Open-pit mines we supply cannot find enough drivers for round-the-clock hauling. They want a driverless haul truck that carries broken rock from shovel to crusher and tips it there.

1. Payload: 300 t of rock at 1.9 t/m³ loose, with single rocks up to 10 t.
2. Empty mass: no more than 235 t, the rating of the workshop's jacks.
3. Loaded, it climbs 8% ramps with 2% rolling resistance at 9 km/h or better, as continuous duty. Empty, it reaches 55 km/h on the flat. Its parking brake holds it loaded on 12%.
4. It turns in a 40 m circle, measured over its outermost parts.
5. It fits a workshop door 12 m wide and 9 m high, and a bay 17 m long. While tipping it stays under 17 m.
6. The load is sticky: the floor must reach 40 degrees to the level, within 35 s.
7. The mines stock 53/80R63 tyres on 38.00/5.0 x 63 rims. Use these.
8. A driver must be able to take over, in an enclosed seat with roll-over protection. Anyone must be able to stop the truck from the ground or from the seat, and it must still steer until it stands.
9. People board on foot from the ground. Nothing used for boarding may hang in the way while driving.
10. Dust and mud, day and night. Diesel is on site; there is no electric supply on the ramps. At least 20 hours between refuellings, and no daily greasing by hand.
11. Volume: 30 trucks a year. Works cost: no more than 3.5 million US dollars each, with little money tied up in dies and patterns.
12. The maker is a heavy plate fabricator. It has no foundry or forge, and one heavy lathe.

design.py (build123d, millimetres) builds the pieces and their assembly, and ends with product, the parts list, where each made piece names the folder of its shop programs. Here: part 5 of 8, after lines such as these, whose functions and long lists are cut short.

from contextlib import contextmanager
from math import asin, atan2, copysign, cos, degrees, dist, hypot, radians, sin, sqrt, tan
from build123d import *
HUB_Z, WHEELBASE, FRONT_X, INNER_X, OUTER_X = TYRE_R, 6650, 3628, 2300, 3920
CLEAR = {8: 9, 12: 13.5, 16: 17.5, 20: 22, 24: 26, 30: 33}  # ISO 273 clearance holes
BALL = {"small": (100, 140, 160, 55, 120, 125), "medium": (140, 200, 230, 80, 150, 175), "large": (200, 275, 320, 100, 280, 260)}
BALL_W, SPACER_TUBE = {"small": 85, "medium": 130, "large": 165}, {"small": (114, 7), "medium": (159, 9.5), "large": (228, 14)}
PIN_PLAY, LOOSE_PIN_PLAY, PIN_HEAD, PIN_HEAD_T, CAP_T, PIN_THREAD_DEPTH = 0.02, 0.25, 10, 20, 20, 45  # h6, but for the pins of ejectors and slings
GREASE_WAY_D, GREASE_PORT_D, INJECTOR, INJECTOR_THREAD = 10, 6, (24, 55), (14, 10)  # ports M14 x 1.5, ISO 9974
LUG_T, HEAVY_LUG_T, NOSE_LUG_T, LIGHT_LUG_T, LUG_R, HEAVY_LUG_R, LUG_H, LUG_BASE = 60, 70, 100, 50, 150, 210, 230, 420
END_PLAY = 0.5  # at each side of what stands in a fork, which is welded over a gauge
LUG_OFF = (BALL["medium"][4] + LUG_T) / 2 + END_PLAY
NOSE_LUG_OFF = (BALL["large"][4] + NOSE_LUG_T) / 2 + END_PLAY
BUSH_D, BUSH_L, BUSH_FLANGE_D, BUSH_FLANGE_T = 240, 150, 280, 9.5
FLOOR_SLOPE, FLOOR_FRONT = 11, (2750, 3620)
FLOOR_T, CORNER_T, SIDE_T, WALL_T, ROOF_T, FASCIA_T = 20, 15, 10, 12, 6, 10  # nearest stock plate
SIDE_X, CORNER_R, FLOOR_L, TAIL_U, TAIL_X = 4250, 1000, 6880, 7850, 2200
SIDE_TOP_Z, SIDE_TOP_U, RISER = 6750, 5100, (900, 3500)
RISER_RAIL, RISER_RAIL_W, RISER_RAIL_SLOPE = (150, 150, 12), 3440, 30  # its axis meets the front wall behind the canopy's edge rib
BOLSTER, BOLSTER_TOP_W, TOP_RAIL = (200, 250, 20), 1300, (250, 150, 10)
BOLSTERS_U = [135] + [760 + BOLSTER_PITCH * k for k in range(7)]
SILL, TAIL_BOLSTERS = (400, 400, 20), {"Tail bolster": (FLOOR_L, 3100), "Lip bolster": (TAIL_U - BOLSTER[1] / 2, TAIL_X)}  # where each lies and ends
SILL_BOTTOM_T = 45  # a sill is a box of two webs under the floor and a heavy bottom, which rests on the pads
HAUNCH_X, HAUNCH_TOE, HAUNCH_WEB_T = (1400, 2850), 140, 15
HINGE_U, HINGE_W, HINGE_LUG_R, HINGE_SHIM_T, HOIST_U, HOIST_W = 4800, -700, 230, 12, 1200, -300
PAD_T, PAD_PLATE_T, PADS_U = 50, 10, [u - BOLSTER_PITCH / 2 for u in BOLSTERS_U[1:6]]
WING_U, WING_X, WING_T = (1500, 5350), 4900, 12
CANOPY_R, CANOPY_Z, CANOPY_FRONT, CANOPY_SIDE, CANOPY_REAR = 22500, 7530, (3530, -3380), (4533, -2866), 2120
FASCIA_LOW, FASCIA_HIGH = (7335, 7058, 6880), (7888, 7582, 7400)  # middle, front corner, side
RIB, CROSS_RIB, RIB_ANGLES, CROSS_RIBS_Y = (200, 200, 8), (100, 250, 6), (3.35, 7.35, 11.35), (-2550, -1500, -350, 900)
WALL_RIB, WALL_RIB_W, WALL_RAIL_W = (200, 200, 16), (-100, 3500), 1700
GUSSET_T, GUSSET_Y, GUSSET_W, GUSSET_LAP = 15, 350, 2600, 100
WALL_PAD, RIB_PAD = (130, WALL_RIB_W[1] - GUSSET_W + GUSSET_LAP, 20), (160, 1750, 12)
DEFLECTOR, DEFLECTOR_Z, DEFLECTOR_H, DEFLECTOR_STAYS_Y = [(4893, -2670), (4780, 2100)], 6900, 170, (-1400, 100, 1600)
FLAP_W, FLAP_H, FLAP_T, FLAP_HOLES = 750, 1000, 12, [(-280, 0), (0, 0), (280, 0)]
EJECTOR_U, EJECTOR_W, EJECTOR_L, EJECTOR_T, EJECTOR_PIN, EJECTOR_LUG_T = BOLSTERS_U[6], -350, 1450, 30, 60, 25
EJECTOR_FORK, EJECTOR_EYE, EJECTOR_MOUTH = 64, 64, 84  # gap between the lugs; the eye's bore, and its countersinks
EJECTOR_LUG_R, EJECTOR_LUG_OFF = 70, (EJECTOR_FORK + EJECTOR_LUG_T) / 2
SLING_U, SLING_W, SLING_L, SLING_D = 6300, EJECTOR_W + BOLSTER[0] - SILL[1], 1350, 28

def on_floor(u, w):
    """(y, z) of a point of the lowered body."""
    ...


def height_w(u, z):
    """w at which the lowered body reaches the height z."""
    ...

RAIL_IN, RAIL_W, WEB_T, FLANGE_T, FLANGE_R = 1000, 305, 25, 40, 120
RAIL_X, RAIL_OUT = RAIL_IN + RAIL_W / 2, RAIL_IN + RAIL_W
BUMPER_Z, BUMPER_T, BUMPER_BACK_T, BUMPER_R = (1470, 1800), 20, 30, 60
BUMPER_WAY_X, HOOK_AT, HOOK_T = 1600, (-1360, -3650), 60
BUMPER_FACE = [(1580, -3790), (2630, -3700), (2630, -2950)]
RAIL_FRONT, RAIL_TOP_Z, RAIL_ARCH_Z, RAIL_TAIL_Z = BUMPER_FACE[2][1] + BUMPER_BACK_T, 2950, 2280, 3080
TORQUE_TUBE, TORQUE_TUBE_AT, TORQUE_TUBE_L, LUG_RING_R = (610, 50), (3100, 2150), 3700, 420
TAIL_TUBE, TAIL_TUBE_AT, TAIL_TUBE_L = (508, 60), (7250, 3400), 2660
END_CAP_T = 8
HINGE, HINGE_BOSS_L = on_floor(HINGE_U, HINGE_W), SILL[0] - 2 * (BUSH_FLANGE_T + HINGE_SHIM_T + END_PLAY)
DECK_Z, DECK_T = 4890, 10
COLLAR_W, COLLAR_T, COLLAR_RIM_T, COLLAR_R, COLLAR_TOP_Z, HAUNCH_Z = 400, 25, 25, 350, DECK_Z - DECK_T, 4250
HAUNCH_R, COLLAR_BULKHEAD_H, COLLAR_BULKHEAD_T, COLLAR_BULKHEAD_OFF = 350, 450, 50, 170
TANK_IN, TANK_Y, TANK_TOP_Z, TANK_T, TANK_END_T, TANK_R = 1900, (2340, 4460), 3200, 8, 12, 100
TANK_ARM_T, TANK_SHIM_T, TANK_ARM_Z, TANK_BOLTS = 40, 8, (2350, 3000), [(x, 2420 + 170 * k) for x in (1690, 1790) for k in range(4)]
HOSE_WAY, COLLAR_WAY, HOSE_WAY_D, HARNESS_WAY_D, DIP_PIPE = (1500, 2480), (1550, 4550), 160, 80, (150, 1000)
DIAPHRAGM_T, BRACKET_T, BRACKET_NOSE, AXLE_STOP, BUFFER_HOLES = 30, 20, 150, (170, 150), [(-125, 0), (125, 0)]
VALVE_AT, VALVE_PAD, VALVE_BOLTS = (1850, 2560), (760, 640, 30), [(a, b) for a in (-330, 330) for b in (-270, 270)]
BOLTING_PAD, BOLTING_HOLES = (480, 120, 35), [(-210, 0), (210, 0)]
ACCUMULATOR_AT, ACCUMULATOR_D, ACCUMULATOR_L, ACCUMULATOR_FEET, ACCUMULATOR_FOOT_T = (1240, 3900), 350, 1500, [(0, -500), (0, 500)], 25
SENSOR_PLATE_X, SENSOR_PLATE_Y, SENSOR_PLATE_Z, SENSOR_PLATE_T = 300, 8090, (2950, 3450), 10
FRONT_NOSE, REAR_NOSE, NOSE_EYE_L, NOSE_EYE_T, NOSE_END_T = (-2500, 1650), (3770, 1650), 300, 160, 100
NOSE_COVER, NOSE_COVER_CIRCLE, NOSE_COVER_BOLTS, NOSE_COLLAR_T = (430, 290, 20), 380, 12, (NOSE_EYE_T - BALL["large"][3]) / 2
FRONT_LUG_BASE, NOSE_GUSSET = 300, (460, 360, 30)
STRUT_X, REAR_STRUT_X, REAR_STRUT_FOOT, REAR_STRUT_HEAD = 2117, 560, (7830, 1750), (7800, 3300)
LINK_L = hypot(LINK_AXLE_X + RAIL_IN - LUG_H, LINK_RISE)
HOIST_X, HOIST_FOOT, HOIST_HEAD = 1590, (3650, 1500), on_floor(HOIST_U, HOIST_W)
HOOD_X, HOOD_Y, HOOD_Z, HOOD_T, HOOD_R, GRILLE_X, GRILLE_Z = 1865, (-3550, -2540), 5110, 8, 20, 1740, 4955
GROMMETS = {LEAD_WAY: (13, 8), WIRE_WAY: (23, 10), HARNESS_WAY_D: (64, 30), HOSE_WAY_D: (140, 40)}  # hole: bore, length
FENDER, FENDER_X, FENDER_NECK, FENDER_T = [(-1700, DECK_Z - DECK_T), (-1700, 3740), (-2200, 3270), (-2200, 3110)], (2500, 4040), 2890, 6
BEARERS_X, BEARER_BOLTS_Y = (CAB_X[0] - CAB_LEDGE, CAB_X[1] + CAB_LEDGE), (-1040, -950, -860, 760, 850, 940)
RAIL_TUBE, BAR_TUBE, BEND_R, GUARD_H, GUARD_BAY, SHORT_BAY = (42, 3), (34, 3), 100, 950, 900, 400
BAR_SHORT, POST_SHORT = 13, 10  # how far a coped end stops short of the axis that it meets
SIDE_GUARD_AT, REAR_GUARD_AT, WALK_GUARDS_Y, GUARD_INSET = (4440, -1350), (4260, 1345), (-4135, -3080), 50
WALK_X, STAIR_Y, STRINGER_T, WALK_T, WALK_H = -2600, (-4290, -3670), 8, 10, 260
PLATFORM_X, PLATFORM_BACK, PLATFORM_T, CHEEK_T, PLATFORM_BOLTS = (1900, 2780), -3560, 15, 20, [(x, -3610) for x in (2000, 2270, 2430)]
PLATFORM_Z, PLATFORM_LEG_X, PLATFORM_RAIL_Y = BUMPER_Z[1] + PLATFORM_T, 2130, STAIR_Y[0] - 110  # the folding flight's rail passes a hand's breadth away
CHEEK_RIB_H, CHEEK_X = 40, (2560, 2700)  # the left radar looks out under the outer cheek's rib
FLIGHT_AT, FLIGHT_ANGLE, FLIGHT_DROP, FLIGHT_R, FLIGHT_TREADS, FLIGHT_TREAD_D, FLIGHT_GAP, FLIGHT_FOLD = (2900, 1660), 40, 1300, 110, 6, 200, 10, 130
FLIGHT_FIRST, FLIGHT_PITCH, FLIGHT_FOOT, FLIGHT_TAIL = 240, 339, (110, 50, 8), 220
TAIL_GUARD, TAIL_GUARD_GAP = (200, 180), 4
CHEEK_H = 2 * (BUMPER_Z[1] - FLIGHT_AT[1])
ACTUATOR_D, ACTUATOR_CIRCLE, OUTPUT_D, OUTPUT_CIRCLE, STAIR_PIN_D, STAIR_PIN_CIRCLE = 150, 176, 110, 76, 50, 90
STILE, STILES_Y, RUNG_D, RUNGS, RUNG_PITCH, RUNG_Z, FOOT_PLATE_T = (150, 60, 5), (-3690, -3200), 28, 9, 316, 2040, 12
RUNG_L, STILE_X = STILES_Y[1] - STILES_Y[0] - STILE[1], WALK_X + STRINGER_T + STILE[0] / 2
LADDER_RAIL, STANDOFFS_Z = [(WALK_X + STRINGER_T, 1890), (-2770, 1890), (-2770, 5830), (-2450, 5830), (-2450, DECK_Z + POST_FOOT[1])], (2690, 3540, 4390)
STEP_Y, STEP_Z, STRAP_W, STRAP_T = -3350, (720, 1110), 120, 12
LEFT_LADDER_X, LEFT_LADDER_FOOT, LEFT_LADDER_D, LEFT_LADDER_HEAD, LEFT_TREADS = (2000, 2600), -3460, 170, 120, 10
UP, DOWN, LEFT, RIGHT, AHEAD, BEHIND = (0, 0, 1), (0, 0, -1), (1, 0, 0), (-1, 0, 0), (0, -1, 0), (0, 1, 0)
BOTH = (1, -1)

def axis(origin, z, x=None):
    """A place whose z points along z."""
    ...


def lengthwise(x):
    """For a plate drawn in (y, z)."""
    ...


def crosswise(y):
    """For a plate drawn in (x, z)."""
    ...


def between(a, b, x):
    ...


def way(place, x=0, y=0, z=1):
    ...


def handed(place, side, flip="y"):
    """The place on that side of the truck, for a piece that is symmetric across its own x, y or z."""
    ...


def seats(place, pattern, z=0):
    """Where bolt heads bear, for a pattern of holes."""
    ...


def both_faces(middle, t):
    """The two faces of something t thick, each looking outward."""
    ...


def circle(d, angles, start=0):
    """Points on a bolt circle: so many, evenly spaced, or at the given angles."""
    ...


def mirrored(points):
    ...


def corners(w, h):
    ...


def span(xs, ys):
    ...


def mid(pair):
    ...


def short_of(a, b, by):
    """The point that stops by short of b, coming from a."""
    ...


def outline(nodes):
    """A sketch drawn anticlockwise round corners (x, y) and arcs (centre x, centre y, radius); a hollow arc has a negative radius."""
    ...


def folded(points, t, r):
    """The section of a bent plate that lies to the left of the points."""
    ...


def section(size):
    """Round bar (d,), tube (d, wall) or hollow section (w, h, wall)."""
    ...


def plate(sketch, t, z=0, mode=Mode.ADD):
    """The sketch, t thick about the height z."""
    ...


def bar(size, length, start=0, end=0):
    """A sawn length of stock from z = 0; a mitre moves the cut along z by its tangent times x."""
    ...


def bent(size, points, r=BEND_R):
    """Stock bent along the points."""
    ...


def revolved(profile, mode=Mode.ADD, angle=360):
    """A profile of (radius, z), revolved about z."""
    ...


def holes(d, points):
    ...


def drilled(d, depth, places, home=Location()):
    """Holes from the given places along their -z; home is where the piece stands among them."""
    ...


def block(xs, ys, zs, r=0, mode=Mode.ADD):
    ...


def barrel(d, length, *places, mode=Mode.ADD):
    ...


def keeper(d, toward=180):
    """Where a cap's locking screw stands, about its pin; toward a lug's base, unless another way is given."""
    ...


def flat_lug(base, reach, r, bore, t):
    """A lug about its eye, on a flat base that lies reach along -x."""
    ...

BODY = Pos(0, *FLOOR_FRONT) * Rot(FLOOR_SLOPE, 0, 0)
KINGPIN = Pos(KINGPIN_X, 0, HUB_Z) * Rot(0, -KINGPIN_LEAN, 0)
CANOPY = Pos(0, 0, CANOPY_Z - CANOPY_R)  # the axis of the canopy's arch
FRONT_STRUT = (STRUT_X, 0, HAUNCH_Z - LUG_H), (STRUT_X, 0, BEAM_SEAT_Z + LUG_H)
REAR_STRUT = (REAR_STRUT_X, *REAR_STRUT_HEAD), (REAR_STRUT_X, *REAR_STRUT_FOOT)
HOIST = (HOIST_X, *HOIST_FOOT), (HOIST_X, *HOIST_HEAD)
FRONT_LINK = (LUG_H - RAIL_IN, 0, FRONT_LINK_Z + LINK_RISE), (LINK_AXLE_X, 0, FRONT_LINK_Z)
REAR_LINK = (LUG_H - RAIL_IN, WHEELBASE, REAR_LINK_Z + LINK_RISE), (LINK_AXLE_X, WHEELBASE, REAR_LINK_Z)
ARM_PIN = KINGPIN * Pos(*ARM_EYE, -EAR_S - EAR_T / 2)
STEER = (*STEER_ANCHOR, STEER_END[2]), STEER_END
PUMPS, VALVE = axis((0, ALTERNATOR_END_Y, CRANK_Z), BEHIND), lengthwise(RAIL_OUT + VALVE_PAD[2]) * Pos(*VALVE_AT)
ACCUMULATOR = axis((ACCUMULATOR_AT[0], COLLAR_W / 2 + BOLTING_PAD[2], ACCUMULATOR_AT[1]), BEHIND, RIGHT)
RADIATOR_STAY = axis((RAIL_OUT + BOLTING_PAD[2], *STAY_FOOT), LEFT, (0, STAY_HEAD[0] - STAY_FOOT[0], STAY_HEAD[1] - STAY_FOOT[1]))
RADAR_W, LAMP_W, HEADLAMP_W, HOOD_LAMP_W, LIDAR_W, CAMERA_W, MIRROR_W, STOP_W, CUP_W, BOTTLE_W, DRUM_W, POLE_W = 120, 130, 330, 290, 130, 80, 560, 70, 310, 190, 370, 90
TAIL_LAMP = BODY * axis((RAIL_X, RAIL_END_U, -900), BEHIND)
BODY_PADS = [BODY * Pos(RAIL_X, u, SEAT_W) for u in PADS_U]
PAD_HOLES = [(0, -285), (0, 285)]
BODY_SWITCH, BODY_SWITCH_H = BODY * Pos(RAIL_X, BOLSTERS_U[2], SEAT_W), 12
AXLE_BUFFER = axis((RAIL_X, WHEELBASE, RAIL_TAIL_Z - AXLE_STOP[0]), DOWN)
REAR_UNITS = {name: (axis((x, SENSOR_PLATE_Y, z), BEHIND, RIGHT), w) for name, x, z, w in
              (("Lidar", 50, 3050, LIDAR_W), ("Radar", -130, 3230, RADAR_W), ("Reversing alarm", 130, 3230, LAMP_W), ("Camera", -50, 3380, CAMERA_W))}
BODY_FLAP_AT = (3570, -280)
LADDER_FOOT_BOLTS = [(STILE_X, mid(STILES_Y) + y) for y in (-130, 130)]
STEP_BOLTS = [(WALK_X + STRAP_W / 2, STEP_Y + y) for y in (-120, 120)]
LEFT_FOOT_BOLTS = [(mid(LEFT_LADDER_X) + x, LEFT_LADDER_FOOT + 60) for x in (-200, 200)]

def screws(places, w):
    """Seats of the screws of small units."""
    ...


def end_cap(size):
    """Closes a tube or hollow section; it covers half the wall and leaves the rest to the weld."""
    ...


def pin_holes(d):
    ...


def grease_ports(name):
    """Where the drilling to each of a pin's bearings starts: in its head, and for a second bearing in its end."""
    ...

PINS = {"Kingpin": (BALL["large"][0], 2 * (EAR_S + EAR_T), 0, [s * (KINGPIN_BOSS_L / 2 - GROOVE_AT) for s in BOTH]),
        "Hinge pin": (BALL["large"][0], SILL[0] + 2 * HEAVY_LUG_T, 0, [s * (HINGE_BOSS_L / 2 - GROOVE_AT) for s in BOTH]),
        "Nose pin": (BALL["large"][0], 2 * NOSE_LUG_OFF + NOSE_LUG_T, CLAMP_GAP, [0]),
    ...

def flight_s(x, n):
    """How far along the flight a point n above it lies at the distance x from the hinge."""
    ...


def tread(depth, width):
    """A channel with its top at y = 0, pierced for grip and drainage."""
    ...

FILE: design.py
def make_ladder_tread():
    return tread(LEFT_LADDER_D - 20, LEFT_LADDER_X[1] - LEFT_LADDER_X[0] - 2 * STRINGER_T)


def make_platform():
    with BuildPart() as part:
        plate(outline(span(PLATFORM_X, (PLATFORM_RAIL_Y - GUARD_INSET - 5, PLATFORM_BACK))), PLATFORM_T)
        holes(CLEAR[16], PLATFORM_BOLTS)
    return part.part


def cheek(edge, bore, screws_at):
    """Its inboard edge is given as x and depth under the platform."""
    r = CHEEK_H / 2
    with BuildPart() as part:
        plate(outline([(x - FLIGHT_AT[0], r - depth) for x, depth in edge] + [(0, 0, r)]), CHEEK_T)
        holes(bore, [(0, 0)])
        holes(12, screws_at)
    return part.part


def make_outer_cheek():
    return cheek([(PLATFORM_X[0], 0), (PLATFORM_X[0], CHEEK_RIB_H), (CHEEK_X[0], CHEEK_RIB_H), (CHEEK_X[1], CHEEK_H)], STAIR_PIN_D, circle(STAIR_PIN_CIRCLE, 3))


def make_inner_cheek():
    return cheek([(BUMPER_FACE[1][0] + 10, depth) for depth in (0, CHEEK_H)], OUTPUT_D + 4, circle(ACTUATOR_CIRCLE, 4, 45))


def make_tail_guard():
    """With the cheek it boxes in the nip where a stringer's tail closes on the platform."""
    w, h = TAIL_GUARD
    with BuildPart() as part:
        plate(outline([(0, 0), (-w, 0), (30 - w, 30 - h, 30), (-30, 30 - h, 30)]), STRINGER_T)
    return part.part


def flight_stringer(d, points):
    """Its tail bears up against the platform when the flight is down."""
    a, top = radians(FLIGHT_ANGLE), BUMPER_Z[1] - FLIGHT_AT[1] - 0.1
    tail = [((FLIGHT_R * cos(a) - top) / sin(a), FLIGHT_R), (-FLIGHT_TAIL * cos(a) - top * sin(a), top * cos(a) - FLIGHT_TAIL * sin(a)), (flight_s(-FLIGHT_TAIL, -FLIGHT_R), -FLIGHT_R)]
    with BuildPart() as part:
        plate(outline(tail + [((FLIGHT_DROP + n * cos(a)) / sin(a), n) for n in (-FLIGHT_R, FLIGHT_R)]), STRINGER_T)
        for s in (FLIGHT_FIRST + FLIGHT_PITCH * (k + 0.5) for k in range(FLIGHT_TREADS - 1)):
            block((s - 70, s + 70), (-40, 40), (-STRINGER_T, STRINGER_T), 39, Mode.SUBTRACT)
        holes(d, points)
    return part.part


def make_outer_flight_stringer():
    return flight_stringer(STAIR_PIN_D, [(0, 0)])


def make_inner_flight_stringer():
    return flight_stringer(CLEAR[12], circle(OUTPUT_CIRCLE, 8, FLIGHT_ANGLE))


STAIR_PIN_L, STAIR_PIN_FLANGE = CHEEK_T + FLIGHT_GAP + STRINGER_T + 7, (120, 12)


def make_stair_pin():
    r, (flange, t) = STAIR_PIN_D / 2 - 0.1, STAIR_PIN_FLANGE
    with BuildPart() as part:
        revolved([(0, -STAIR_PIN_L), (r - 3, -STAIR_PIN_L), (r, 3 - STAIR_PIN_L), (r, 0), (flange / 2, 0), (flange / 2, t - 2), (flange / 2 - 2, t), (0, t)])
        holes(CLEAR[12], circle(STAIR_PIN_CIRCLE, 3))
    return part.part


def make_stair_actuator_case():
    with BuildPart() as part:
        revolved([(OUTPUT_D / 2 + 0.1, 0), (105, 0), (105, 12), (ACTUATOR_D / 2, 12), (ACTUATOR_D / 2, 300), (0, 300), (0, 260), (62, 260), (62, 230), (OUTPUT_D / 2 + 0.1, 230)])
        holes(CLEAR[12], circle(ACTUATOR_CIRCLE, 4, 45))
    return part.part


def make_stair_actuator_output():
    face = -CHEEK_T - FLIGHT_GAP
    with BuildPart() as part:
        revolved([(0, face), (OUTPUT_D / 2, face), (OUTPUT_D / 2, 230.2), (61, 230.2), (61, 259.8), (0, 259.8)])
        drilled(12, 25, seats(axis((0, 0, face), DOWN), circle(OUTPUT_CIRCLE, 8)))
    return part.part


def make_ladder_stile():
    with BuildPart() as part:
        bar(STILE, DECK_Z - WALK_T - BUMPER_Z[1] - FOOT_PLATE_T)
    return part.part


def make_ladder_foot():
    with BuildPart() as part:
        plate(outline(span((STILE_X - 85, STILE_X + 85), (STILES_Y[0] - 40, STILES_Y[1] + 40))), FOOT_PLATE_T)
        holes(CLEAR[16], LADDER_FOOT_BOLTS)
    return part.part


def make_rung():
    with BuildPart() as part:
        bar((RUNG_D,), RUNG_L)
    return part.part


def make_rail_standoff():
    with BuildPart() as part:
        bar((RUNG_D,), LADDER_RAIL[0][0] - LADDER_RAIL[1][0] - RAIL_TUBE[0] / 2)
    return part.part


def make_step_head():
    half = RUNG_L / 2 + STRAP_T
    with BuildPart() as part:
        plate(outline(span((WALK_X, WALK_X + STRAP_W), (STEP_Y - half, STEP_Y + half))), STRAP_T)
        holes(CLEAR[16], STEP_BOLTS)
    return part.part


def make_step_strap():
    with BuildPart() as part:
        plate(outline(span((WALK_X, WALK_X + STRAP_W), (STEP_Z[0] - 40, BUMPER_Z[0] - STRAP_T))), STRAP_T)
    return part.part


def make_left_ladder_stringer():
    low = BUMPER_Z[1] + FOOT_PLATE_T
    with BuildPart() as part:
        plate(outline([(LEFT_LADDER_FOOT, low), (LEFT_LADDER_FOOT + LEFT_LADDER_D, low), (HOOD_Y[1], DECK_Z - 200), (HOOD_Y[1], DECK_Z), (HOOD_Y[1] - LEFT_LADDER_HEAD, DECK_Z)]), STRINGER_T)
    return part.part


def make_left_ladder_foot():
    with BuildPart() as part:
        plate(outline(span(LEFT_LADDER_X, (LEFT_LADDER_FOOT - 10, LEFT_LADDER_FOOT + LEFT_LADDER_D + 10))), FOOT_PLATE_T)
        holes(CLEAR[16], LEFT_FOOT_BOLTS)
    return part.part


# ================================================================ dump body
FLOOR_X, SILL_OUT = SIDE_X - CORNER_R, RAIL_X + SILL[0] / 2
BOLSTER_PATH = [(SILL_OUT, -BOLSTER[0] / 2), (SIDE_X + BOLSTER[0] / 2, -BOLSTER[0] / 2), (SIDE_X + BOLSTER[0] / 2, BOLSTER_TOP_W)]
BOLSTER_R = CORNER_R + BOLSTER[0] / 2
KNEE = on_floor(SIDE_TOP_U, height_w(SIDE_TOP_U, SIDE_TOP_Z))
KNEE_ANGLE = degrees(atan2(KNEE[1] - on_floor(FLOOR_L, CORNER_R)[1], on_floor(FLOOR_L, CORNER_R)[0] - KNEE[0]))
TOP_RAIL_Z = SIDE_TOP_Z - TOP_RAIL[0] / 2
TOP_RAIL_Y = (on_floor(0, height_w(0, TOP_RAIL_Z))[0], KNEE[0] - TOP_RAIL[0] / 2 * tan(radians(KNEE_ANGLE / 2)))
RIB_RADIUS = CANOPY_R - RIB[0] / 2 - 0.2
WALL_RIBS_X = [(RIB_RADIUS - RIB[0] / 2) * sin(radians(a)) for a in RIB_ANGLES[:2]]


def roof_z(x):
    return CANOPY_Z - CANOPY_R + sqrt(CANOPY_R ** 2 - x ** 2)


def wall_y(z):
    """The front face of the front wall at the height z."""
    return on_floor(-WALL_T, height_w(-WALL_T, z))[0]


def make_body_floor():
    side = [(FLOOR_X, 0), (FLOOR_X, FLOOR_L), (TAIL_X, TAIL_U)]
    with BuildPart() as part:
        plate(outline(side + mirrored(side)), FLOOR_T)
    return part.part


def make_body_corner():
    with BuildPart() as part:
        revolved(span((CORNER_R - CORNER_T, CORNER_R), (-FLOOR_L / 2, FLOOR_L / 2)), angle=90)
    return part.part


def make_body_side():
    with BuildPart() as part:
        plate(outline([(0, CORNER_R), (FLOOR_L, CORNER_R), (SIDE_TOP_U, height_w(SIDE_TOP_U, SIDE_TOP_Z)), (RISER[0], height_w(RISER[0], SIDE_TOP_Z)), (0, RISER[1])]), SIDE_T)
    return part.part


def make_front_wall():
    edge, wide = SIDE_X + BOLSTER[0], CANOPY_SIDE[0] - 1
    crown, eave = (height_w(0, roof_z(x)) - 0.1 for x in (0, wide))
    arch = (wide ** 2 + (crown - eave) ** 2) / (2 * (crown - eave))
    side = [(FLOOR_X, CORNER_R, edge - FLOOR_X), (edge, height_w(0, SIDE_TOP_Z)), (wide, height_w(0, FASCIA_LOW[2])), (wide, crown + 10)]
    with BuildPart() as part:
        plate(outline(side + mirrored(side)), WALL_T)
        plate(Pos(0, crown - arch) * Rot(0, 0, -90) * section((2 * arch,)), WALL_T, mode=Mode.INTERSECT)
    return part.part


def make_sill_web():
    with BuildPart() as part:
        plate(outline(span((0, TAIL_U), (SILL_BOTTOM_T - SILL[1], 0))), SILL[2])
    return part.part


def make_sill_bottom():
    with BuildPart() as part:
        plate(outline(span((-SILL[0] / 2, SILL[0] / 2), (0, TAIL_U))), SILL_BOTTOM_T)
    return part.part


def make_sill_cap():
    """Covers half the edges of webs and floor, and leaves the rest to the weld."""
    with BuildPart() as part:
        plate(outline(corners(SILL[0] - SILL[2], SILL[1])), END_CAP_T, END_CAP_T / 2)
    return part.part


def make_bolster_cap():
    return end_cap(BOLSTER)


HAUNCH = [(HAUNCH_X[1] + HAUNCH_TOE, -BOLSTER[0]), (HAUNCH_X[1], -BOLSTER[0]), (HAUNCH_X[0], -SILL[1])]


def make_bolster_flange():
    """Runs unbroken under both sills, and deepens a bolster toward its root."""
    with BuildPart() as part:
        plate(folded(HAUNCH + mirrored(HAUNCH), BOLSTER[2], 2 * BOLSTER[2]), BOLSTER[1] - 20)
    return part.part


def make_haunch_web():
    root, tip = short_of(HAUNCH[1], HAUNCH[2], 10), short_of(HAUNCH[2], HAUNCH[1], 150)
    with BuildPart() as part:
        plate(outline([(SILL_OUT, -BOLSTER[0]), (SILL_OUT, 2 * SILL[2] - SILL[1]), root, tip, (tip[0], -BOLSTER[0])]), HAUNCH_WEB_T)
    return part.part


def make_middle_web():
    with BuildPart() as part:
        plate(outline(span((SILL[0] - SILL_OUT, SILL_OUT - SILL[0]), (-SILL[1], -BOLSTER[0]))), HAUNCH_WEB_T)
    return part.part


def tail_bolster(name):
    with BuildPart() as part:
        bar(BOLSTER, TAIL_BOLSTERS[name][1] - SILL_OUT)
    return part.part


def make_tail_bolster():
    return tail_bolster("Tail bolster")


def make_lip_bolster():
    return tail_bolster("Lip bolster")


def make_bolster():
    with BuildPart() as part:
        bent(BOLSTER, BOLSTER_PATH, BOLSTER_R)
    return part.part


def make_middle_bolster():
    with BuildPart() as part:
        bar(BOLSTER, 2 * RAIL_X - SILL[0])
    return part.part


def make_top_rail():
    with BuildPart() as part:
        bar(TOP_RAIL, TOP_RAIL_Y[1] - TOP_RAIL_Y[0], -FLOOR_SLOPE, KNEE_ANGLE / 2)
    return part.part


def make_tail_rail():
    with BuildPart() as part:
        bar(TOP_RAIL, 920, -KNEE_ANGLE / 2)
    return part.part


def make_riser_rail():
    """Ties the canopy's edge and the top of the front wall back to the top rail."""
    with BuildPart() as part:
        bar(RISER_RAIL, (on_floor(0, RISER_RAIL_W)[1] - SIDE_TOP_Z) / sin(radians(RISER_RAIL_SLOPE)), -RISER_RAIL_SLOPE - FLOOR_SLOPE, 90 - RISER_RAIL_SLOPE)
    return part.part


def make_corner_post():
    with BuildPart() as part:
        bar(TOP_RAIL, height_w(BOLSTERS_U[0], SIDE_TOP_Z - TOP_RAIL[0]) - BOLSTER_TOP_W, 0, -FLOOR_SLOPE)
    return part.part


def make_rock_wing():
    with BuildPart() as part:
        plate(outline([(SIDE_X, WING_U[0]), (SIDE_X + 200, WING_U[0]), (WING_X, WING_U[0] + 1700), (WING_X, WING_U[1]), (SIDE_X, WING_U[1])]), WING_T)
    return part.part


def stay(length):
    with BuildPart() as part:
        plate(outline([(0, 0), (length, 0), (length, 12), (15, DEFLECTOR_H), (0, DEFLECTOR_H)]), FASCIA_T)
    return part.part


def make_stay():
    return stay(240)


def make_deflector_nose():
    return stay(375)


def make_deflector():
    x = CANOPY_SIDE[0] + FASCIA_T
    with BuildPart() as part:
        plate(outline([(x, CANOPY_SIDE[1] + 5), *DEFLECTOR, (x, DEFLECTOR[1][1])]), STRINGER_T)
    return part.part


def make_canopy_roof():
    """About the crown of its underside."""
    half = degrees(asin(CANOPY_SIDE[0] / (CANOPY_R + ROOF_T)))
    a, b = (Vector(x, y, roof_z(x) - CANOPY_Z + ROOF_T) for x, y in (CANOPY_FRONT, CANOPY_SIDE))
    outward = (b - a).cross(Vector((a.X + b.X) / 2, 0, CANOPY_R)).normalized()
    arch = Pos(0, 0, -CANOPY_R) * Rot(0, -half, 0) * lengthwise(0)
    with BuildPart() as part:
        revolve(arch * outline(span((CANOPY_FRONT[1], CANOPY_REAR), (CANOPY_R, CANOPY_R + ROOF_T))), Axis((0, 0, -CANOPY_R), BEHIND), 2 * half)
        for s in BOTH:
            split(bisect_by=Plane((s * (a.X - 1.6), a.Y, a.Z), z_dir=(s * outward.X, outward.Y, outward.Z)), keep=Keep.BOTTOM)
    return part.part


def make_canopy_front():
    x = CANOPY_FRONT[0]
    with BuildPart() as part:
        with BuildSketch() as sketch:
            with BuildLine():
                for middle, corner, _ in (FASCIA_LOW, FASCIA_HIGH):
                    ThreePointArc((-x, corner), (0, middle), (x, corner))
                for s in BOTH:
                    Line((s * x, FASCIA_LOW[1]), (s * x, FASCIA_HIGH[1]))
            make_face()
        extrude(amount=FASCIA_T)
    return part.part


def make_canopy_corner():
    length = dist(CANOPY_FRONT, CANOPY_SIDE)
    with BuildPart() as part:
        plate(outline([(0, FASCIA_LOW[1]), (length, FASCIA_LOW[2]), (length, FASCIA_HIGH[2]), (0, FASCIA_HIGH[1])]), FASCIA_T)
    return part.part


def make_canopy_side():
    with BuildPart() as part:
        plate(outline([(CANOPY_SIDE[1], FASCIA_LOW[2]), (CANOPY_REAR, FASCIA_LOW[2]), (CANOPY_REAR, FASCIA_HIGH[2] - 250), (CANOPY_SIDE[1], FASCIA_HIGH[2])]), FASCIA_T)
    return part.part


RIBS_FROM_Y = (CANOPY_FRONT[1], CANOPY_FRONT[1], CANOPY_SIDE[1])


def rib_place(k):
    return CANOPY * Rot(0, RIB_ANGLES[k], 0) * axis((0, RIBS_FROM_Y[k], RIB_RADIUS), BEHIND, UP)


def canopy_rib(k, side):
    wall = handed(rib_place(k), side).inverse() * BODY * crosswise(-WALL_T)
    with BuildPart() as part:
        bar(RIB, CANOPY_REAR + RIB[0] - RIBS_FROM_Y[k])
        split(bisect_by=Plane(wall), keep=Keep.TOP)
    return part.part


def make_left_inner_rib():
    return canopy_rib(0, 1)


def make_left_outer_rib():
    return canopy_rib(1, 1)


def make_left_edge_rib():
    return canopy_rib(2, 1)


def make_right_inner_rib():
    return canopy_rib(0, -1)


def make_right_outer_rib():
    return canopy_rib(1, -1)


def make_right_edge_rib():
    return canopy_rib(2, -1)


def bay(half):
    """Radius and length of a cross rib between two canopy ribs that stand half degrees to each side of it."""
    h = radians(half)
    radius = CANOPY_R * cos(h - RIB[1] / 2 / CANOPY_R) - CROSS_RIB[0] / 2 - 15
    return radius, 2 * (radius * tan(h) - RIB[1] / 2 / cos(h))


BAY_HALVES = (RIB_ANGLES[0], (RIB_ANGLES[1] - RIB_ANGLES[0]) / 2)


def cross_rib(half):
    with BuildPart() as part:
        bar(CROSS_RIB, bay(half)[1], -half, half)
    return part.part


def make_middle_cross_rib():
    return cross_rib(BAY_HALVES[0])


def make_side_cross_rib():
    return cross_rib(BAY_HALVES[1])


def make_wall_rib():
    with BuildPart() as part:
        bar(WALL_RIB, WALL_RIB_W[1] - WALL_RIB_W[0])
    return part.part


def make_wall_rib_cap():
    return end_cap(WALL_RIB)


def gusset_pad(size):
    """Lies on a rib under a gusset's edge, and spreads its load to the rib's side walls."""
    w, length, t = size
    with BuildPart() as part:
        block((-w / 2, w / 2), (0, length), (0, t), 50)
    return part.part


def make_wall_pad():
    return gusset_pad(WALL_PAD)


def make_rib_pad():
    return gusset_pad(RIB_PAD)


def make_middle_wall_rail():
    with BuildPart() as part:
        bar(RIB, 2 * WALL_RIBS_X[0] - RIB[0])
    return part.part


def make_side_wall_rail():
    with BuildPart() as part:
        bar(RIB, WALL_RIBS_X[1] - WALL_RIBS_X[0] - RIB[0])
    return part.part


def canopy_gusset(k):
    a, face, cap = radians(RIB_ANGLES[k]), -WALL_T - WALL_RIB[0] - WALL_PAD[2], WALL_RIB_W[1] + END_CAP_T
    top = CANOPY_Z - CANOPY_R + (RIB_RADIUS - RIB[0] / 2) * cos(a) - RIB_PAD[2] / cos(a) - GUSSET_T / 2 * tan(a)
    with BuildPart() as part:
        plate(outline([(GUSSET_Y, top - 30), on_floor(face, GUSSET_W), on_floor(face, cap), on_floor(-WALL_T, cap), (wall_y(top), top), (GUSSET_Y, top)]), GUSSET_T)
    return part.part


def make_inner_gusset():
    return canopy_gusset(0)


def make_outer_gusset():
    return canopy_gusset(1)


def make_hinge_lug():
    """Lies on a sill's side and fills the bay between two bolsters."""
    front, rear = BOLSTERS_U[5] + BOLSTER[1] / 2 - HINGE_U, BOLSTERS_U[6] - BOLSTER[1] / 2 - HINGE_U
    with BuildPart() as part:
        plate(outline([(HINGE_W, front), (HINGE_W + SILL[1], front), (0, 0, HINGE_LUG_R), (HINGE_W + SILL[1], rear), (HINGE_W, rear)]), HEAVY_LUG_T)
        holes(20, keeper(BALL["large"][0]))
        holes(BALL["large"][0], [(0, 0)])
    return part.part


def make_body_sling():
    """Stowed under a sill. With its rear socket pinned to the axle box it holds the raised body."""
    t = 2 * (EJECTOR_LUG_OFF - END_PLAY) - EJECTOR_LUG_T
    with BuildPart() as part:
        barrel(SLING_D, SLING_L, lengthwise(0))
        barrel(2 * SLING_D, 220, lengthwise(0), axis((SLING_L, 0, 0), RIGHT))
        barrel(2 * EJECTOR_PIN, t, Pos(0, 0, -t / 2), Pos(SLING_L, 0, -t / 2))
        holes(EJECTOR_PIN, [(0, 0), (SLING_L, 0)])
    return part.part


def make_hoist_head_lug():
    """Fills the bay between two bolsters."""
    half = (BOLSTERS_U[2] - BOLSTERS_U[1] - BOLSTER[1]) / 2
    with BuildPart() as part:
        plate(outline([(HOIST_W, -half), (HOIST_W + BOLSTER[0], -half), (0, 0, LUG_R), (HOIST_W + BOLSTER[0], half), (HOIST_W, half)]), LUG_T)
        holes(20, keeper(BALL["medium"][0]))
        holes(BALL["medium"][0], [(0, 0)])
    return part.part


def make_ejector_lug():
    with BuildPart() as part:
        flat_lug(160, -EJECTOR_W - BOLSTER[0], EJECTOR_LUG_R, EJECTOR_PIN, EJECTOR_LUG_T)
    return part.part


def make_rock_ejector():
    """Its eye is flared to both sides and hangs on the pin like a chain link, so that it also swings sideways with the tyres when the axle rolls."""
    with BuildPart() as part:
        plate(outline([(0, 0, 75), (EJECTOR_L - 150, -55), (EJECTOR_L, -55), (EJECTOR_L - 150, 55)]), EJECTOR_T)
        with Locations(*both_faces(Location(), EJECTOR_T)):
            CounterSinkHole(EJECTOR_EYE / 2, EJECTOR_MOUTH / 2, counter_sink_angle=90)
    return part.part


def make_flap_hanger():
    x, w = BODY_FLAP_AT
    with BuildPart() as part:
        plate(outline([(x - FLAP_W / 2, w - 50), (x + FLAP_W / 2, w - 50), (x + FLAP_W / 2, -BOLSTER[0]), (HAUNCH[0][0] + 10, -BOLSTER[0])]), FASCIA_T)
        holes(CLEAR[12], [(x + a, w) for a, _ in FLAP_HOLES])
    return part.part


def make_body_pad():
    with BuildPart() as part:
        block((-150, 150), (-310, 310), (0, PAD_PLATE_T))
        block((-150, 150), (-255, 255), (PAD_PLATE_T, PAD_T), 20)
        holes(CLEAR[16], PAD_HOLES)
    return part.part


# ================================================================ the plan: copies, bodies, joints and order of assembly
PLACES, BODIES, SEAMS, JOINTS, LOOPS, SHAPES = {}, {"frame": []}, [], [], [], {}
BENCH = [{"steps": [], "body": "frame", "side": 1}]  # the truck, and above it the groups that are being built aside

SEAM_GAP = 0.25


@contextmanager
def working(**how):
    BENCH.append({**BENCH[-1], **how})
    yield
    BENCH.pop()


def both_sides():
    """What is fitted inside the loop is given for the left side, and mirrored for the right."""
    for side, hand in zip(BOTH, ("left", "right")):
        with working(side=side):
            yield hand


def here(v):
    x, y, z = v
    return [round(BENCH[-1]["side"] * x, 4), round(y, 4), round(z, 4)]


def step(copies, come=UP, travel=0, path=None):
    steps = BENCH[-1]["steps"]
    way_in = {"path": [here(move) for move in path]} if path else {"from": here(come), "travel": travel}
    steps.append({"put": copies, **(way_in if steps else {})})


@contextmanager
def aside(group, come=UP, travel=0, path=None, **how):
    with working(steps=[], **how):
        yield
        steps = BENCH[-1]["steps"]
    BENCH[-1]["steps"].append({"group": group, "steps": steps})
    step(["@" + group], come, travel, path)


def put(piece, place, flip="y", body=None, to=(), join="weld"):
    """A new copy; it is joined to all that it touches of the pieces named in to."""
    PLACES.setdefault(piece, []).append(handed(place, BENCH[-1]["side"], flip))
    copy, body = f"{piece}-{len(PLACES[piece])}", body or BENCH[-1]["body"]
    BODIES.setdefault(body, []).append(copy)
    SEAMS.extend((copy, body, other, join) for other in ([to] if isinstance(to, str) else to))
    return copy


def fit(piece, places, come=None, travel=400, flip="y", **how):
    """Puts copies on, each from come or else along its own z; those that come the same way go in one step."""
    ways = {}
    for place in places if isinstance(places, list) else [places]:
        ways.setdefault(tuple(round(c, 4) for c in come or way(place)), []).append(put(piece, place, flip, **how))
    for come, copies in ways.items():
        step(copies, come, travel)


def weld(piece, places, come, to=(), travel=400):
    """Fits plates, which are the same from either face; all welds are gas metal arc welds."""
    fit(piece, places, come, travel, "z", to=to)


def bolts(d, length, places, grip=None, then=None):
    """With a grip, each bolt has a nut; then is the rest of the way out of a confined place."""
    # All are set with thread locker; their washers are left out
    if then:
        step([put(f"Bolt M{d}x{length}", place) for place in places], path=[way(places[0], z=length + 5), *then])
    else:
        fit(f"Bolt M{d}x{length}", places, travel=length + 5)
    if grip:
        fit(f"Nut M{d}", [place * axis((0, 0, -grip), DOWN) for place in places], travel=length - grip + 5)


def mount(piece, places, w):
    fit(piece, places, travel=150, flip="x")
    bolts(8, 16, screws(places, w))


def pin_head(piece, at, along, tail=None):
    """Where a pin's head bears; its x is the way of the cap's tail."""
    return axis(at, along, tail) * Pos(0, 0, PINS[piece][1] / 2)


def toward(eye_at, centre):
    return 0, centre[0] - eye_at[0], centre[1] - eye_at[1]


# the greased pivots: pin, middle, the way of its head, and of its cap's tail
PIVOTS = {"front nose": ("Nose pin", (0, *FRONT_NOSE), LEFT, AHEAD), "rear nose": ("Nose pin", (0, *REAR_NOSE), LEFT, toward(REAR_NOSE, TORQUE_TUBE_AT)),
          "front link head": ("Strut pin", FRONT_LINK[0], AHEAD, RIGHT), "front link foot": ("Strut pin", FRONT_LINK[1], BEHIND, DOWN),
          "rear link head": ("Strut pin", REAR_LINK[0], AHEAD, RIGHT), "rear link foot": ("Strut pin", REAR_LINK[1], BEHIND, DOWN),
          "front strut head": ("Strut pin", FRONT_STRUT[0], BEHIND, UP), "front strut foot": ("Strut pin", FRONT_STRUT[1], BEHIND, DOWN),
          "rear strut head": ("Strut pin", REAR_STRUT[0], LEFT, toward(REAR_STRUT_HEAD, TAIL_TUBE_AT)),
          "rear strut foot": ("Strut pin", REAR_STRUT[1], LEFT, toward(REAR_STRUT_FOOT, (WHEELBASE, HUB_Z))),
          "hoist foot": ("Strut pin", HOIST[0], LEFT, toward(HOIST_FOOT, TORQUE_TUBE_AT)), "hoist head": ("Strut pin", HOIST[1], LEFT, way(BODY)),
          "hinge": ("Hinge pin", (RAIL_X, *HINGE), LEFT, way(BODY)), "kingpin": ("Kingpin", tuple(KINGPIN.position), way(KINGPIN), BEHIND),
          "anchor": ("Anchor pin", STEER[0], UP, AHEAD), "arm": ("Arm pin", tuple(ARM_PIN.position), way(ARM_PIN), AHEAD)}


def pinned(piece, at, along, tail=None, room=5, then=()):
    """then is the rest of the way out of a confined place, for pin, cap and bolts."""
    d, fork = PINS[piece][:2]
    head = pin_head(piece, at, along, tail)
    cap = head * axis((0, 0, -fork), DOWN)
    step([put(piece, head)], path=[way(head, z=fork + room), *then])
    step([put(f"Pin cap {d}", cap)], path=[way(cap, z=40), *then])
    bolts(20, 50, seats(cap, pin_holes(d) + keeper(d, 0) * bool(tail), CAP_T), then=then)
    fit("Grease injector", [head * port for port in grease_ports(piece)], travel=INJECTOR_THREAD[1] + CAP_T + room)


def bushed(middle, length, boss_name):
    fit("Bush", both_faces(middle, length), travel=BUSH_L + 5, to=boss_name, join="press")


def ball_bearing(size, eye, host, fork, pin=None):
    """Pressed into an eye; its ball belongs to the fork, whose pin may lean against the eye."""
    name = size.capitalize() + " ball"
    step([put(name + " ring", eye, to=host, join="press"), put(name, pin or eye, body=fork)], way(eye), BALL[size][4])
    fit(size.capitalize() + " spacer", both_faces(pin or eye, BALL_W[size]), travel=100, body=fork)


def nose_bearing(eye, host):
    ball_bearing("large", eye, host, "frame")
    for face in both_faces(eye, NOSE_EYE_T):
        fit("Nose collar", face, travel=150)
        fit("Nose cover", face, travel=150)
        bolts(20, 60, seats(face, circle(NOSE_COVER_CIRCLE, NOSE_COVER_BOLTS), NOSE_COVER[2]))


def taper_bearings(name, hub, xs, width, host, shaft):
    for place in (hub * Pos(0, 0, xs[0]), hub * axis((0, 0, xs[1] + width), DOWN)):
        step([put(name + " cup", place, to=host, join="press"), put(name + " cone", place, body=shaft)], way(place, 0, 0, -1), width + 100)


def joint(name, kind, on, moves, at, along, **more):
    JOINTS.append({"name": name, "type": kind, "on": on, "moves": moves, "at": here(at), "axis": here(along), **more})


def ball_link(name, forks, ends, far_body=None):
    """A rod or a cylinder between two balls."""
    joint(name + " ball", "ball", forks[0], name, ends[0], Vector(ends[1]).sub(Vector(ends[0])).normalized())
    LOOPS.append({"between": [far_body or name, forks[1]], "at": here(ends[1]), "type": "ball"})


def ram(name, piece, size, ends, pin, forks, stroke, come, far_pin=None):
    """A strut or cylinder with its two bearings, put into its first fork."""
    near, far, rod = between(*ends, pin), between(*ends[::-1], pin), name + " rod"
    with aside(name, come, 500, body=name):
        step([put(piece + " barrel", near), put(piece + " rod", far, body=rod)])
        ball_bearing(size, near * axis((0, 0, 0), LEFT), piece + " barrel", forks[0])
        with working(body=rod):
            ball_bearing(size, far * axis((0, 0, 0), LEFT), piece + " rod", forks[1], far_pin)
    ball_link(name, forks, ends, rod)
    joint(name, "slide", name, rod, ends[1], way(near), range=stroke)


def lugs(at, pin, out, off=LUG_OFF):
    """The two lugs of a fork about at; they stand out from their base in the direction out."""
    return [axis(at, pin, out) * Pos(0, 0, s * off) for s in BOTH]


def saddle(x, eye, centre, off=LUG_OFF):
    """Two lugs on a cross tube, and the way from which they come."""
    out = (0, (eye[0] - centre[0]) / dist(eye, centre), (eye[1] - centre[1]) / dist(eye, centre))
    return lugs((x, *eye), LEFT, out, off), out


def knee(a, b):
    """The place of a bar from a point on one post's axis to a point on the next."""
    return between(a, b, UP) * Pos(0, 0, BAR_SHORT * dist(a, b) / dist(a[:2], b[:2]))


def flaps(places, t):
    fit("Mud flap", places, travel=100, flip="x")
    fit("Flap strap", [place * Pos(0, 0, FLAP_T) for place in places], travel=100, flip="x")
    bolts(12, 40, [seat for place in places for seat in seats(place, FLAP_HOLES, FLAP_T + FENDER_T)], FLAP_T + FENDER_T + t)


def grommets(hole, places, **how):
    fit(f"Grommet {hole}", places, travel=GROMMETS[hole][1] + 5, join="press", **how)


def fit_frame():
    fit("Torque tube", axis((-TORQUE_TUBE_L / 2, *TORQUE_TUBE_AT), LEFT), to="Rail web")
    for hand in both_sides():
        weld("Rear nose lug", saddle(0, REAR_NOSE, TORQUE_TUBE_AT, NOSE_LUG_OFF)[0][0], LEFT, "Torque tube", TORQUE_TUBE_L / 2)
        with aside(hand + " rail", LEFT, TORQUE_TUBE_L / 2):
            weld("Rail bottom", lengthwise(RAIL_X), DOWN)
            weld("Rail top", lengthwise(RAIL_X), UP, "Rail bottom")
            weld("Rail web", lengthwise(RAIL_IN + WEB_T / 2), RIGHT, ("Rail bottom", "Rail top"))
            weld("Rail diaphragm", [crosswise(s * (COLLAR_W - DIAPHRAGM_T) / 2) * Pos(RAIL_X, RAIL_ARCH_Z + FLANGE_T) for s in BOTH], LEFT, ("Rail bottom", "Rail top", "Rail web"))
            if hand == "right":
                weld("Rail diaphragm", [crosswise(y + s * LUG_OFF) * Pos(RAIL_X, z + FLANGE_T) for y, z in ((0, RAIL_ARCH_Z), (WHEELBASE, RAIL_TAIL_Z)) for s in BOTH], LEFT, ("Rail bottom", "Rail web"))
            weld("Rail web", lengthwise(RAIL_OUT - WEB_T / 2), LEFT, ("Rail bottom", "Rail top"))
            weld("Axle stop", crosswise(WHEELBASE) * Pos(RAIL_X, RAIL_TAIL_Z), DOWN, ("Rail bottom", "Rail web"))
            fit("Hinge boss", axis((RAIL_X - HINGE_BOSS_L / 2, *HINGE), LEFT), to="Rail web")
    fit("Tail tube", axis((-TAIL_TUBE_L / 2, *TAIL_TUBE_AT), LEFT), travel=TAIL_TUBE_L, to="Rail web")
    weld("Bumper back", crosswise(RAIL_FRONT - BUMPER_BACK_T / 2) * Pos(0, mid(BUMPER_Z)), AHEAD, ("Rail web", "Rail top", "Rail bottom"))
    weld("Bumper bottom", Pos(0, 0, BUMPER_Z[0] + BUMPER_T / 2), DOWN, "Bumper back")
    weld("Bumper rib", [lengthwise(x) * Pos(mid((BUMPER_FACE[0][1] + BUMPER_T, BUMPER_FACE[2][1])), mid(BUMPER_Z)) for x in (-RAIL_X, -NOSE_LUG_OFF, NOSE_LUG_OFF, RAIL_X, HOOK_AT[0])], UP, ("Bumper back", "Bumper bottom"))
    weld("Bumper face", Pos(0, 0, mid(BUMPER_Z)), AHEAD, ("Bumper back", "Bumper bottom", "Bumper rib"), 900)
    weld("Bumper top", Pos(0, 0, BUMPER_Z[1] - BUMPER_T / 2), UP, ("Bumper back", "Bumper face"))
    with aside("collar", UP, 500):
        weld("Collar plate", crosswise((COLLAR_W - COLLAR_T) / 2), BEHIND, "Rail top")
        weld("Collar arch", crosswise(0), AHEAD, ("Collar plate", "Rail web"))
        for _ in both_sides():
            weld("Collar haunch", crosswise(0), AHEAD, ("Collar plate", "Rail web"))
        weld("Collar plate", crosswise((COLLAR_T - COLLAR_W) / 2), AHEAD, "Rail top")
        for _ in both_sides():
            weld("Collar bulkhead", [lengthwise(STRUT_X + s * COLLAR_BULKHEAD_OFF) * Pos(0, HAUNCH_Z + COLLAR_RIM_T) for s in BOTH], UP, ("Collar plate", "Collar haunch"), 700)
        weld("Collar cap", Pos(0, 0, COLLAR_TOP_Z - COLLAR_RIM_T / 2), UP, "Collar plate")
    weld("Front deck bracket", axis((0, 0, 0), RIGHT, AHEAD), AHEAD, "Collar plate")
    weld("Rear deck bracket", lengthwise(0), BEHIND, "Collar plate")
    weld("Cab bearer", [lengthwise(x) for x in BEARERS_X], AHEAD, "Collar plate")
    weld("Rear cab bearer", [lengthwise(x) for x in BEARERS_X], BEHIND, "Collar plate")
    for link in (FRONT_LINK, REAR_LINK):
        weld("Strut lug", lugs(link[0], BEHIND, LEFT), LEFT, "Rail web")
    weld("Front nose lug", lugs((0, *FRONT_NOSE), LEFT, BEHIND, NOSE_LUG_OFF), BEHIND, "Bumper back")
    weld("Valve pad", VALVE * Pos(0, 0, -VALVE_PAD[2] / 2), LEFT, "Rail web")
    for _ in both_sides():
        weld("Collar knee", [lengthwise(RAIL_X + s * (RAIL_W - WEB_T) / 2) * Pos(COLLAR_W / 2, RAIL_TOP_Z) for s in BOTH], BEHIND, ("Collar plate", "Rail web"))
        weld("Nose gusset", [Pos(NOSE_LUG_OFF + NOSE_LUG_T / 2, RAIL_FRONT, FRONT_NOSE[1] + s * (FRONT_LUG_BASE - NOSE_GUSSET[2]) / 2) for s in BOTH], LEFT, ("Front nose lug", "Bumper back"), 200)
        weld("Bolting pad", seats(ACCUMULATOR, ACCUMULATOR_FEET, -BOLTING_PAD[2] / 2), BEHIND, "Collar plate")
        weld("Bolting pad", RADIATOR_STAY * Pos(0, 0, -BOLTING_PAD[2] / 2), LEFT, "Rail web")
        for place in lugs((HOIST_X, *TORQUE_TUBE_AT), RIGHT, UP):
            weld("Tube diaphragm", place, LEFT, "Torque tube")
        fit("Torque tube cap", axis((TORQUE_TUBE_L / 2, *TORQUE_TUBE_AT), LEFT), to="Torque tube")
        fit("Tail tube cap", axis((TAIL_TUBE_L / 2, *TAIL_TUBE_AT), LEFT), to="Tail tube")
        weld("Sensor arm", lengthwise(SENSOR_PLATE_X - 30), BEHIND, "Tail tube")
        weld("Strut lug", lugs(FRONT_STRUT[0], BEHIND, DOWN), DOWN, "Collar haunch")
        weld("Hoist foot lug", saddle(HOIST_X, HOIST_FOOT, TORQUE_TUBE_AT)[0], LEFT, "Torque tube", 500)
        weld("Tail lug", *saddle(REAR_STRUT_X, REAR_STRUT_HEAD, TAIL_TUBE_AT), "Tail tube")
        for name, y, s in zip(("Tank arm", "Rear tank arm"), TANK_Y, BOTH):
            weld(name, crosswise(y + s * (TANK_END_T + TANK_SHIM_T + TANK_ARM_T / 2)), LEFT, "Rail web")
    weld("Sensor plate", crosswise(SENSOR_PLATE_Y - SENSOR_PLATE_T / 2), BEHIND, "Sensor arm")
    weld("Tow hook", lengthwise(HOOK_AT[0]) * Pos(HOOK_AT[1], BUMPER_Z[0]), DOWN, "Bumper bottom")
    for _ in both_sides():
        bushed(axis((RAIL_X, *HINGE), LEFT), HINGE_BOSS_L, "Hinge boss")
        fit("Body pad", BODY_PADS, travel=100)
        grommets(HARNESS_WAY_D, axis((BUMPER_WAY_X, RAIL_FRONT, mid(BUMPER_Z)), BEHIND), to="Bumper back")
        grommets(HOSE_WAY_D, axis((HOSE_WAY[0], TANK_Y[0] + TANK_END_T + TANK_SHIM_T, HOSE_WAY[1]), AHEAD), to="Tank arm")
        bolts(16, 30, [seat for place in BODY_PADS for seat in seats(place, PAD_HOLES, PAD_PLATE_T)])
        fit("Axle buffer", AXLE_BUFFER, travel=100)
        bolts(16, 30, seats(AXLE_BUFFER, BUFFER_HOLES, PAD_PLATE_T))
        fit("Steering accumulator", ACCUMULATOR, flip="x")
        bolts(20, 50, [seat for foot in seats(ACCUMULATOR, ACCUMULATOR_FEET) for seat in seats(foot, BOLTING_HOLES, ACCUMULATOR_FOOT_T)])
        mount("Body switch", [BODY_SWITCH], CAMERA_W)
        mount("Lamp", [TAIL_LAMP], LAMP_W)
    grommets(HOSE_WAY_D, [axis((COLLAR_WAY[0], s * COLLAR_W / 2, COLLAR_WAY[1]), (0, s, 0)) for s in BOTH], to="Collar plate")
    fit("Valve block", VALVE)
    bolts(20, 50, seats(VALVE, VALVE_BOLTS, 25))
    for name, (place, w) in REAR_UNITS.items():
        mount(name, [place], w)


def hang(axle, strut, link, pin, stroke):
    """An axle's lateral link and struts, hung from the frame."""
    name = axle.replace("axle", "link")
    with aside(name, DOWN, 500, body=name):
        place = axis(link[0], BEHIND, tuple(Vector(link[1]) - Vector(link[0])))
        fit("Axle link", place)
        ball_bearing("medium", place, "Axle link", "frame")
        ball_bearing("medium", place * Pos(LINK_L, 0), "Axle link", axle)
    pinned(*PIVOTS[name + " head"])
    ball_link(name, ("frame", axle), link)
    for hand in both_sides():
        ram(f"{hand} {axle.replace('axle', 'strut')}", axle.replace("axle", "strut").capitalize(), "medium", strut, pin, ("frame", axle), stroke, DOWN)
        pinned(*PIVOTS[axle.replace("axle", "strut head")])


def pin_axle(end, then=()):
    pinned(*PIVOTS[end + " nose"], 220, then)
    with working(body=end + " axle"):
        pinned(*PIVOTS[end + " link foot"], 200)
        for _ in both_sides():
            pinned(*PIVOTS[end + " strut foot"])
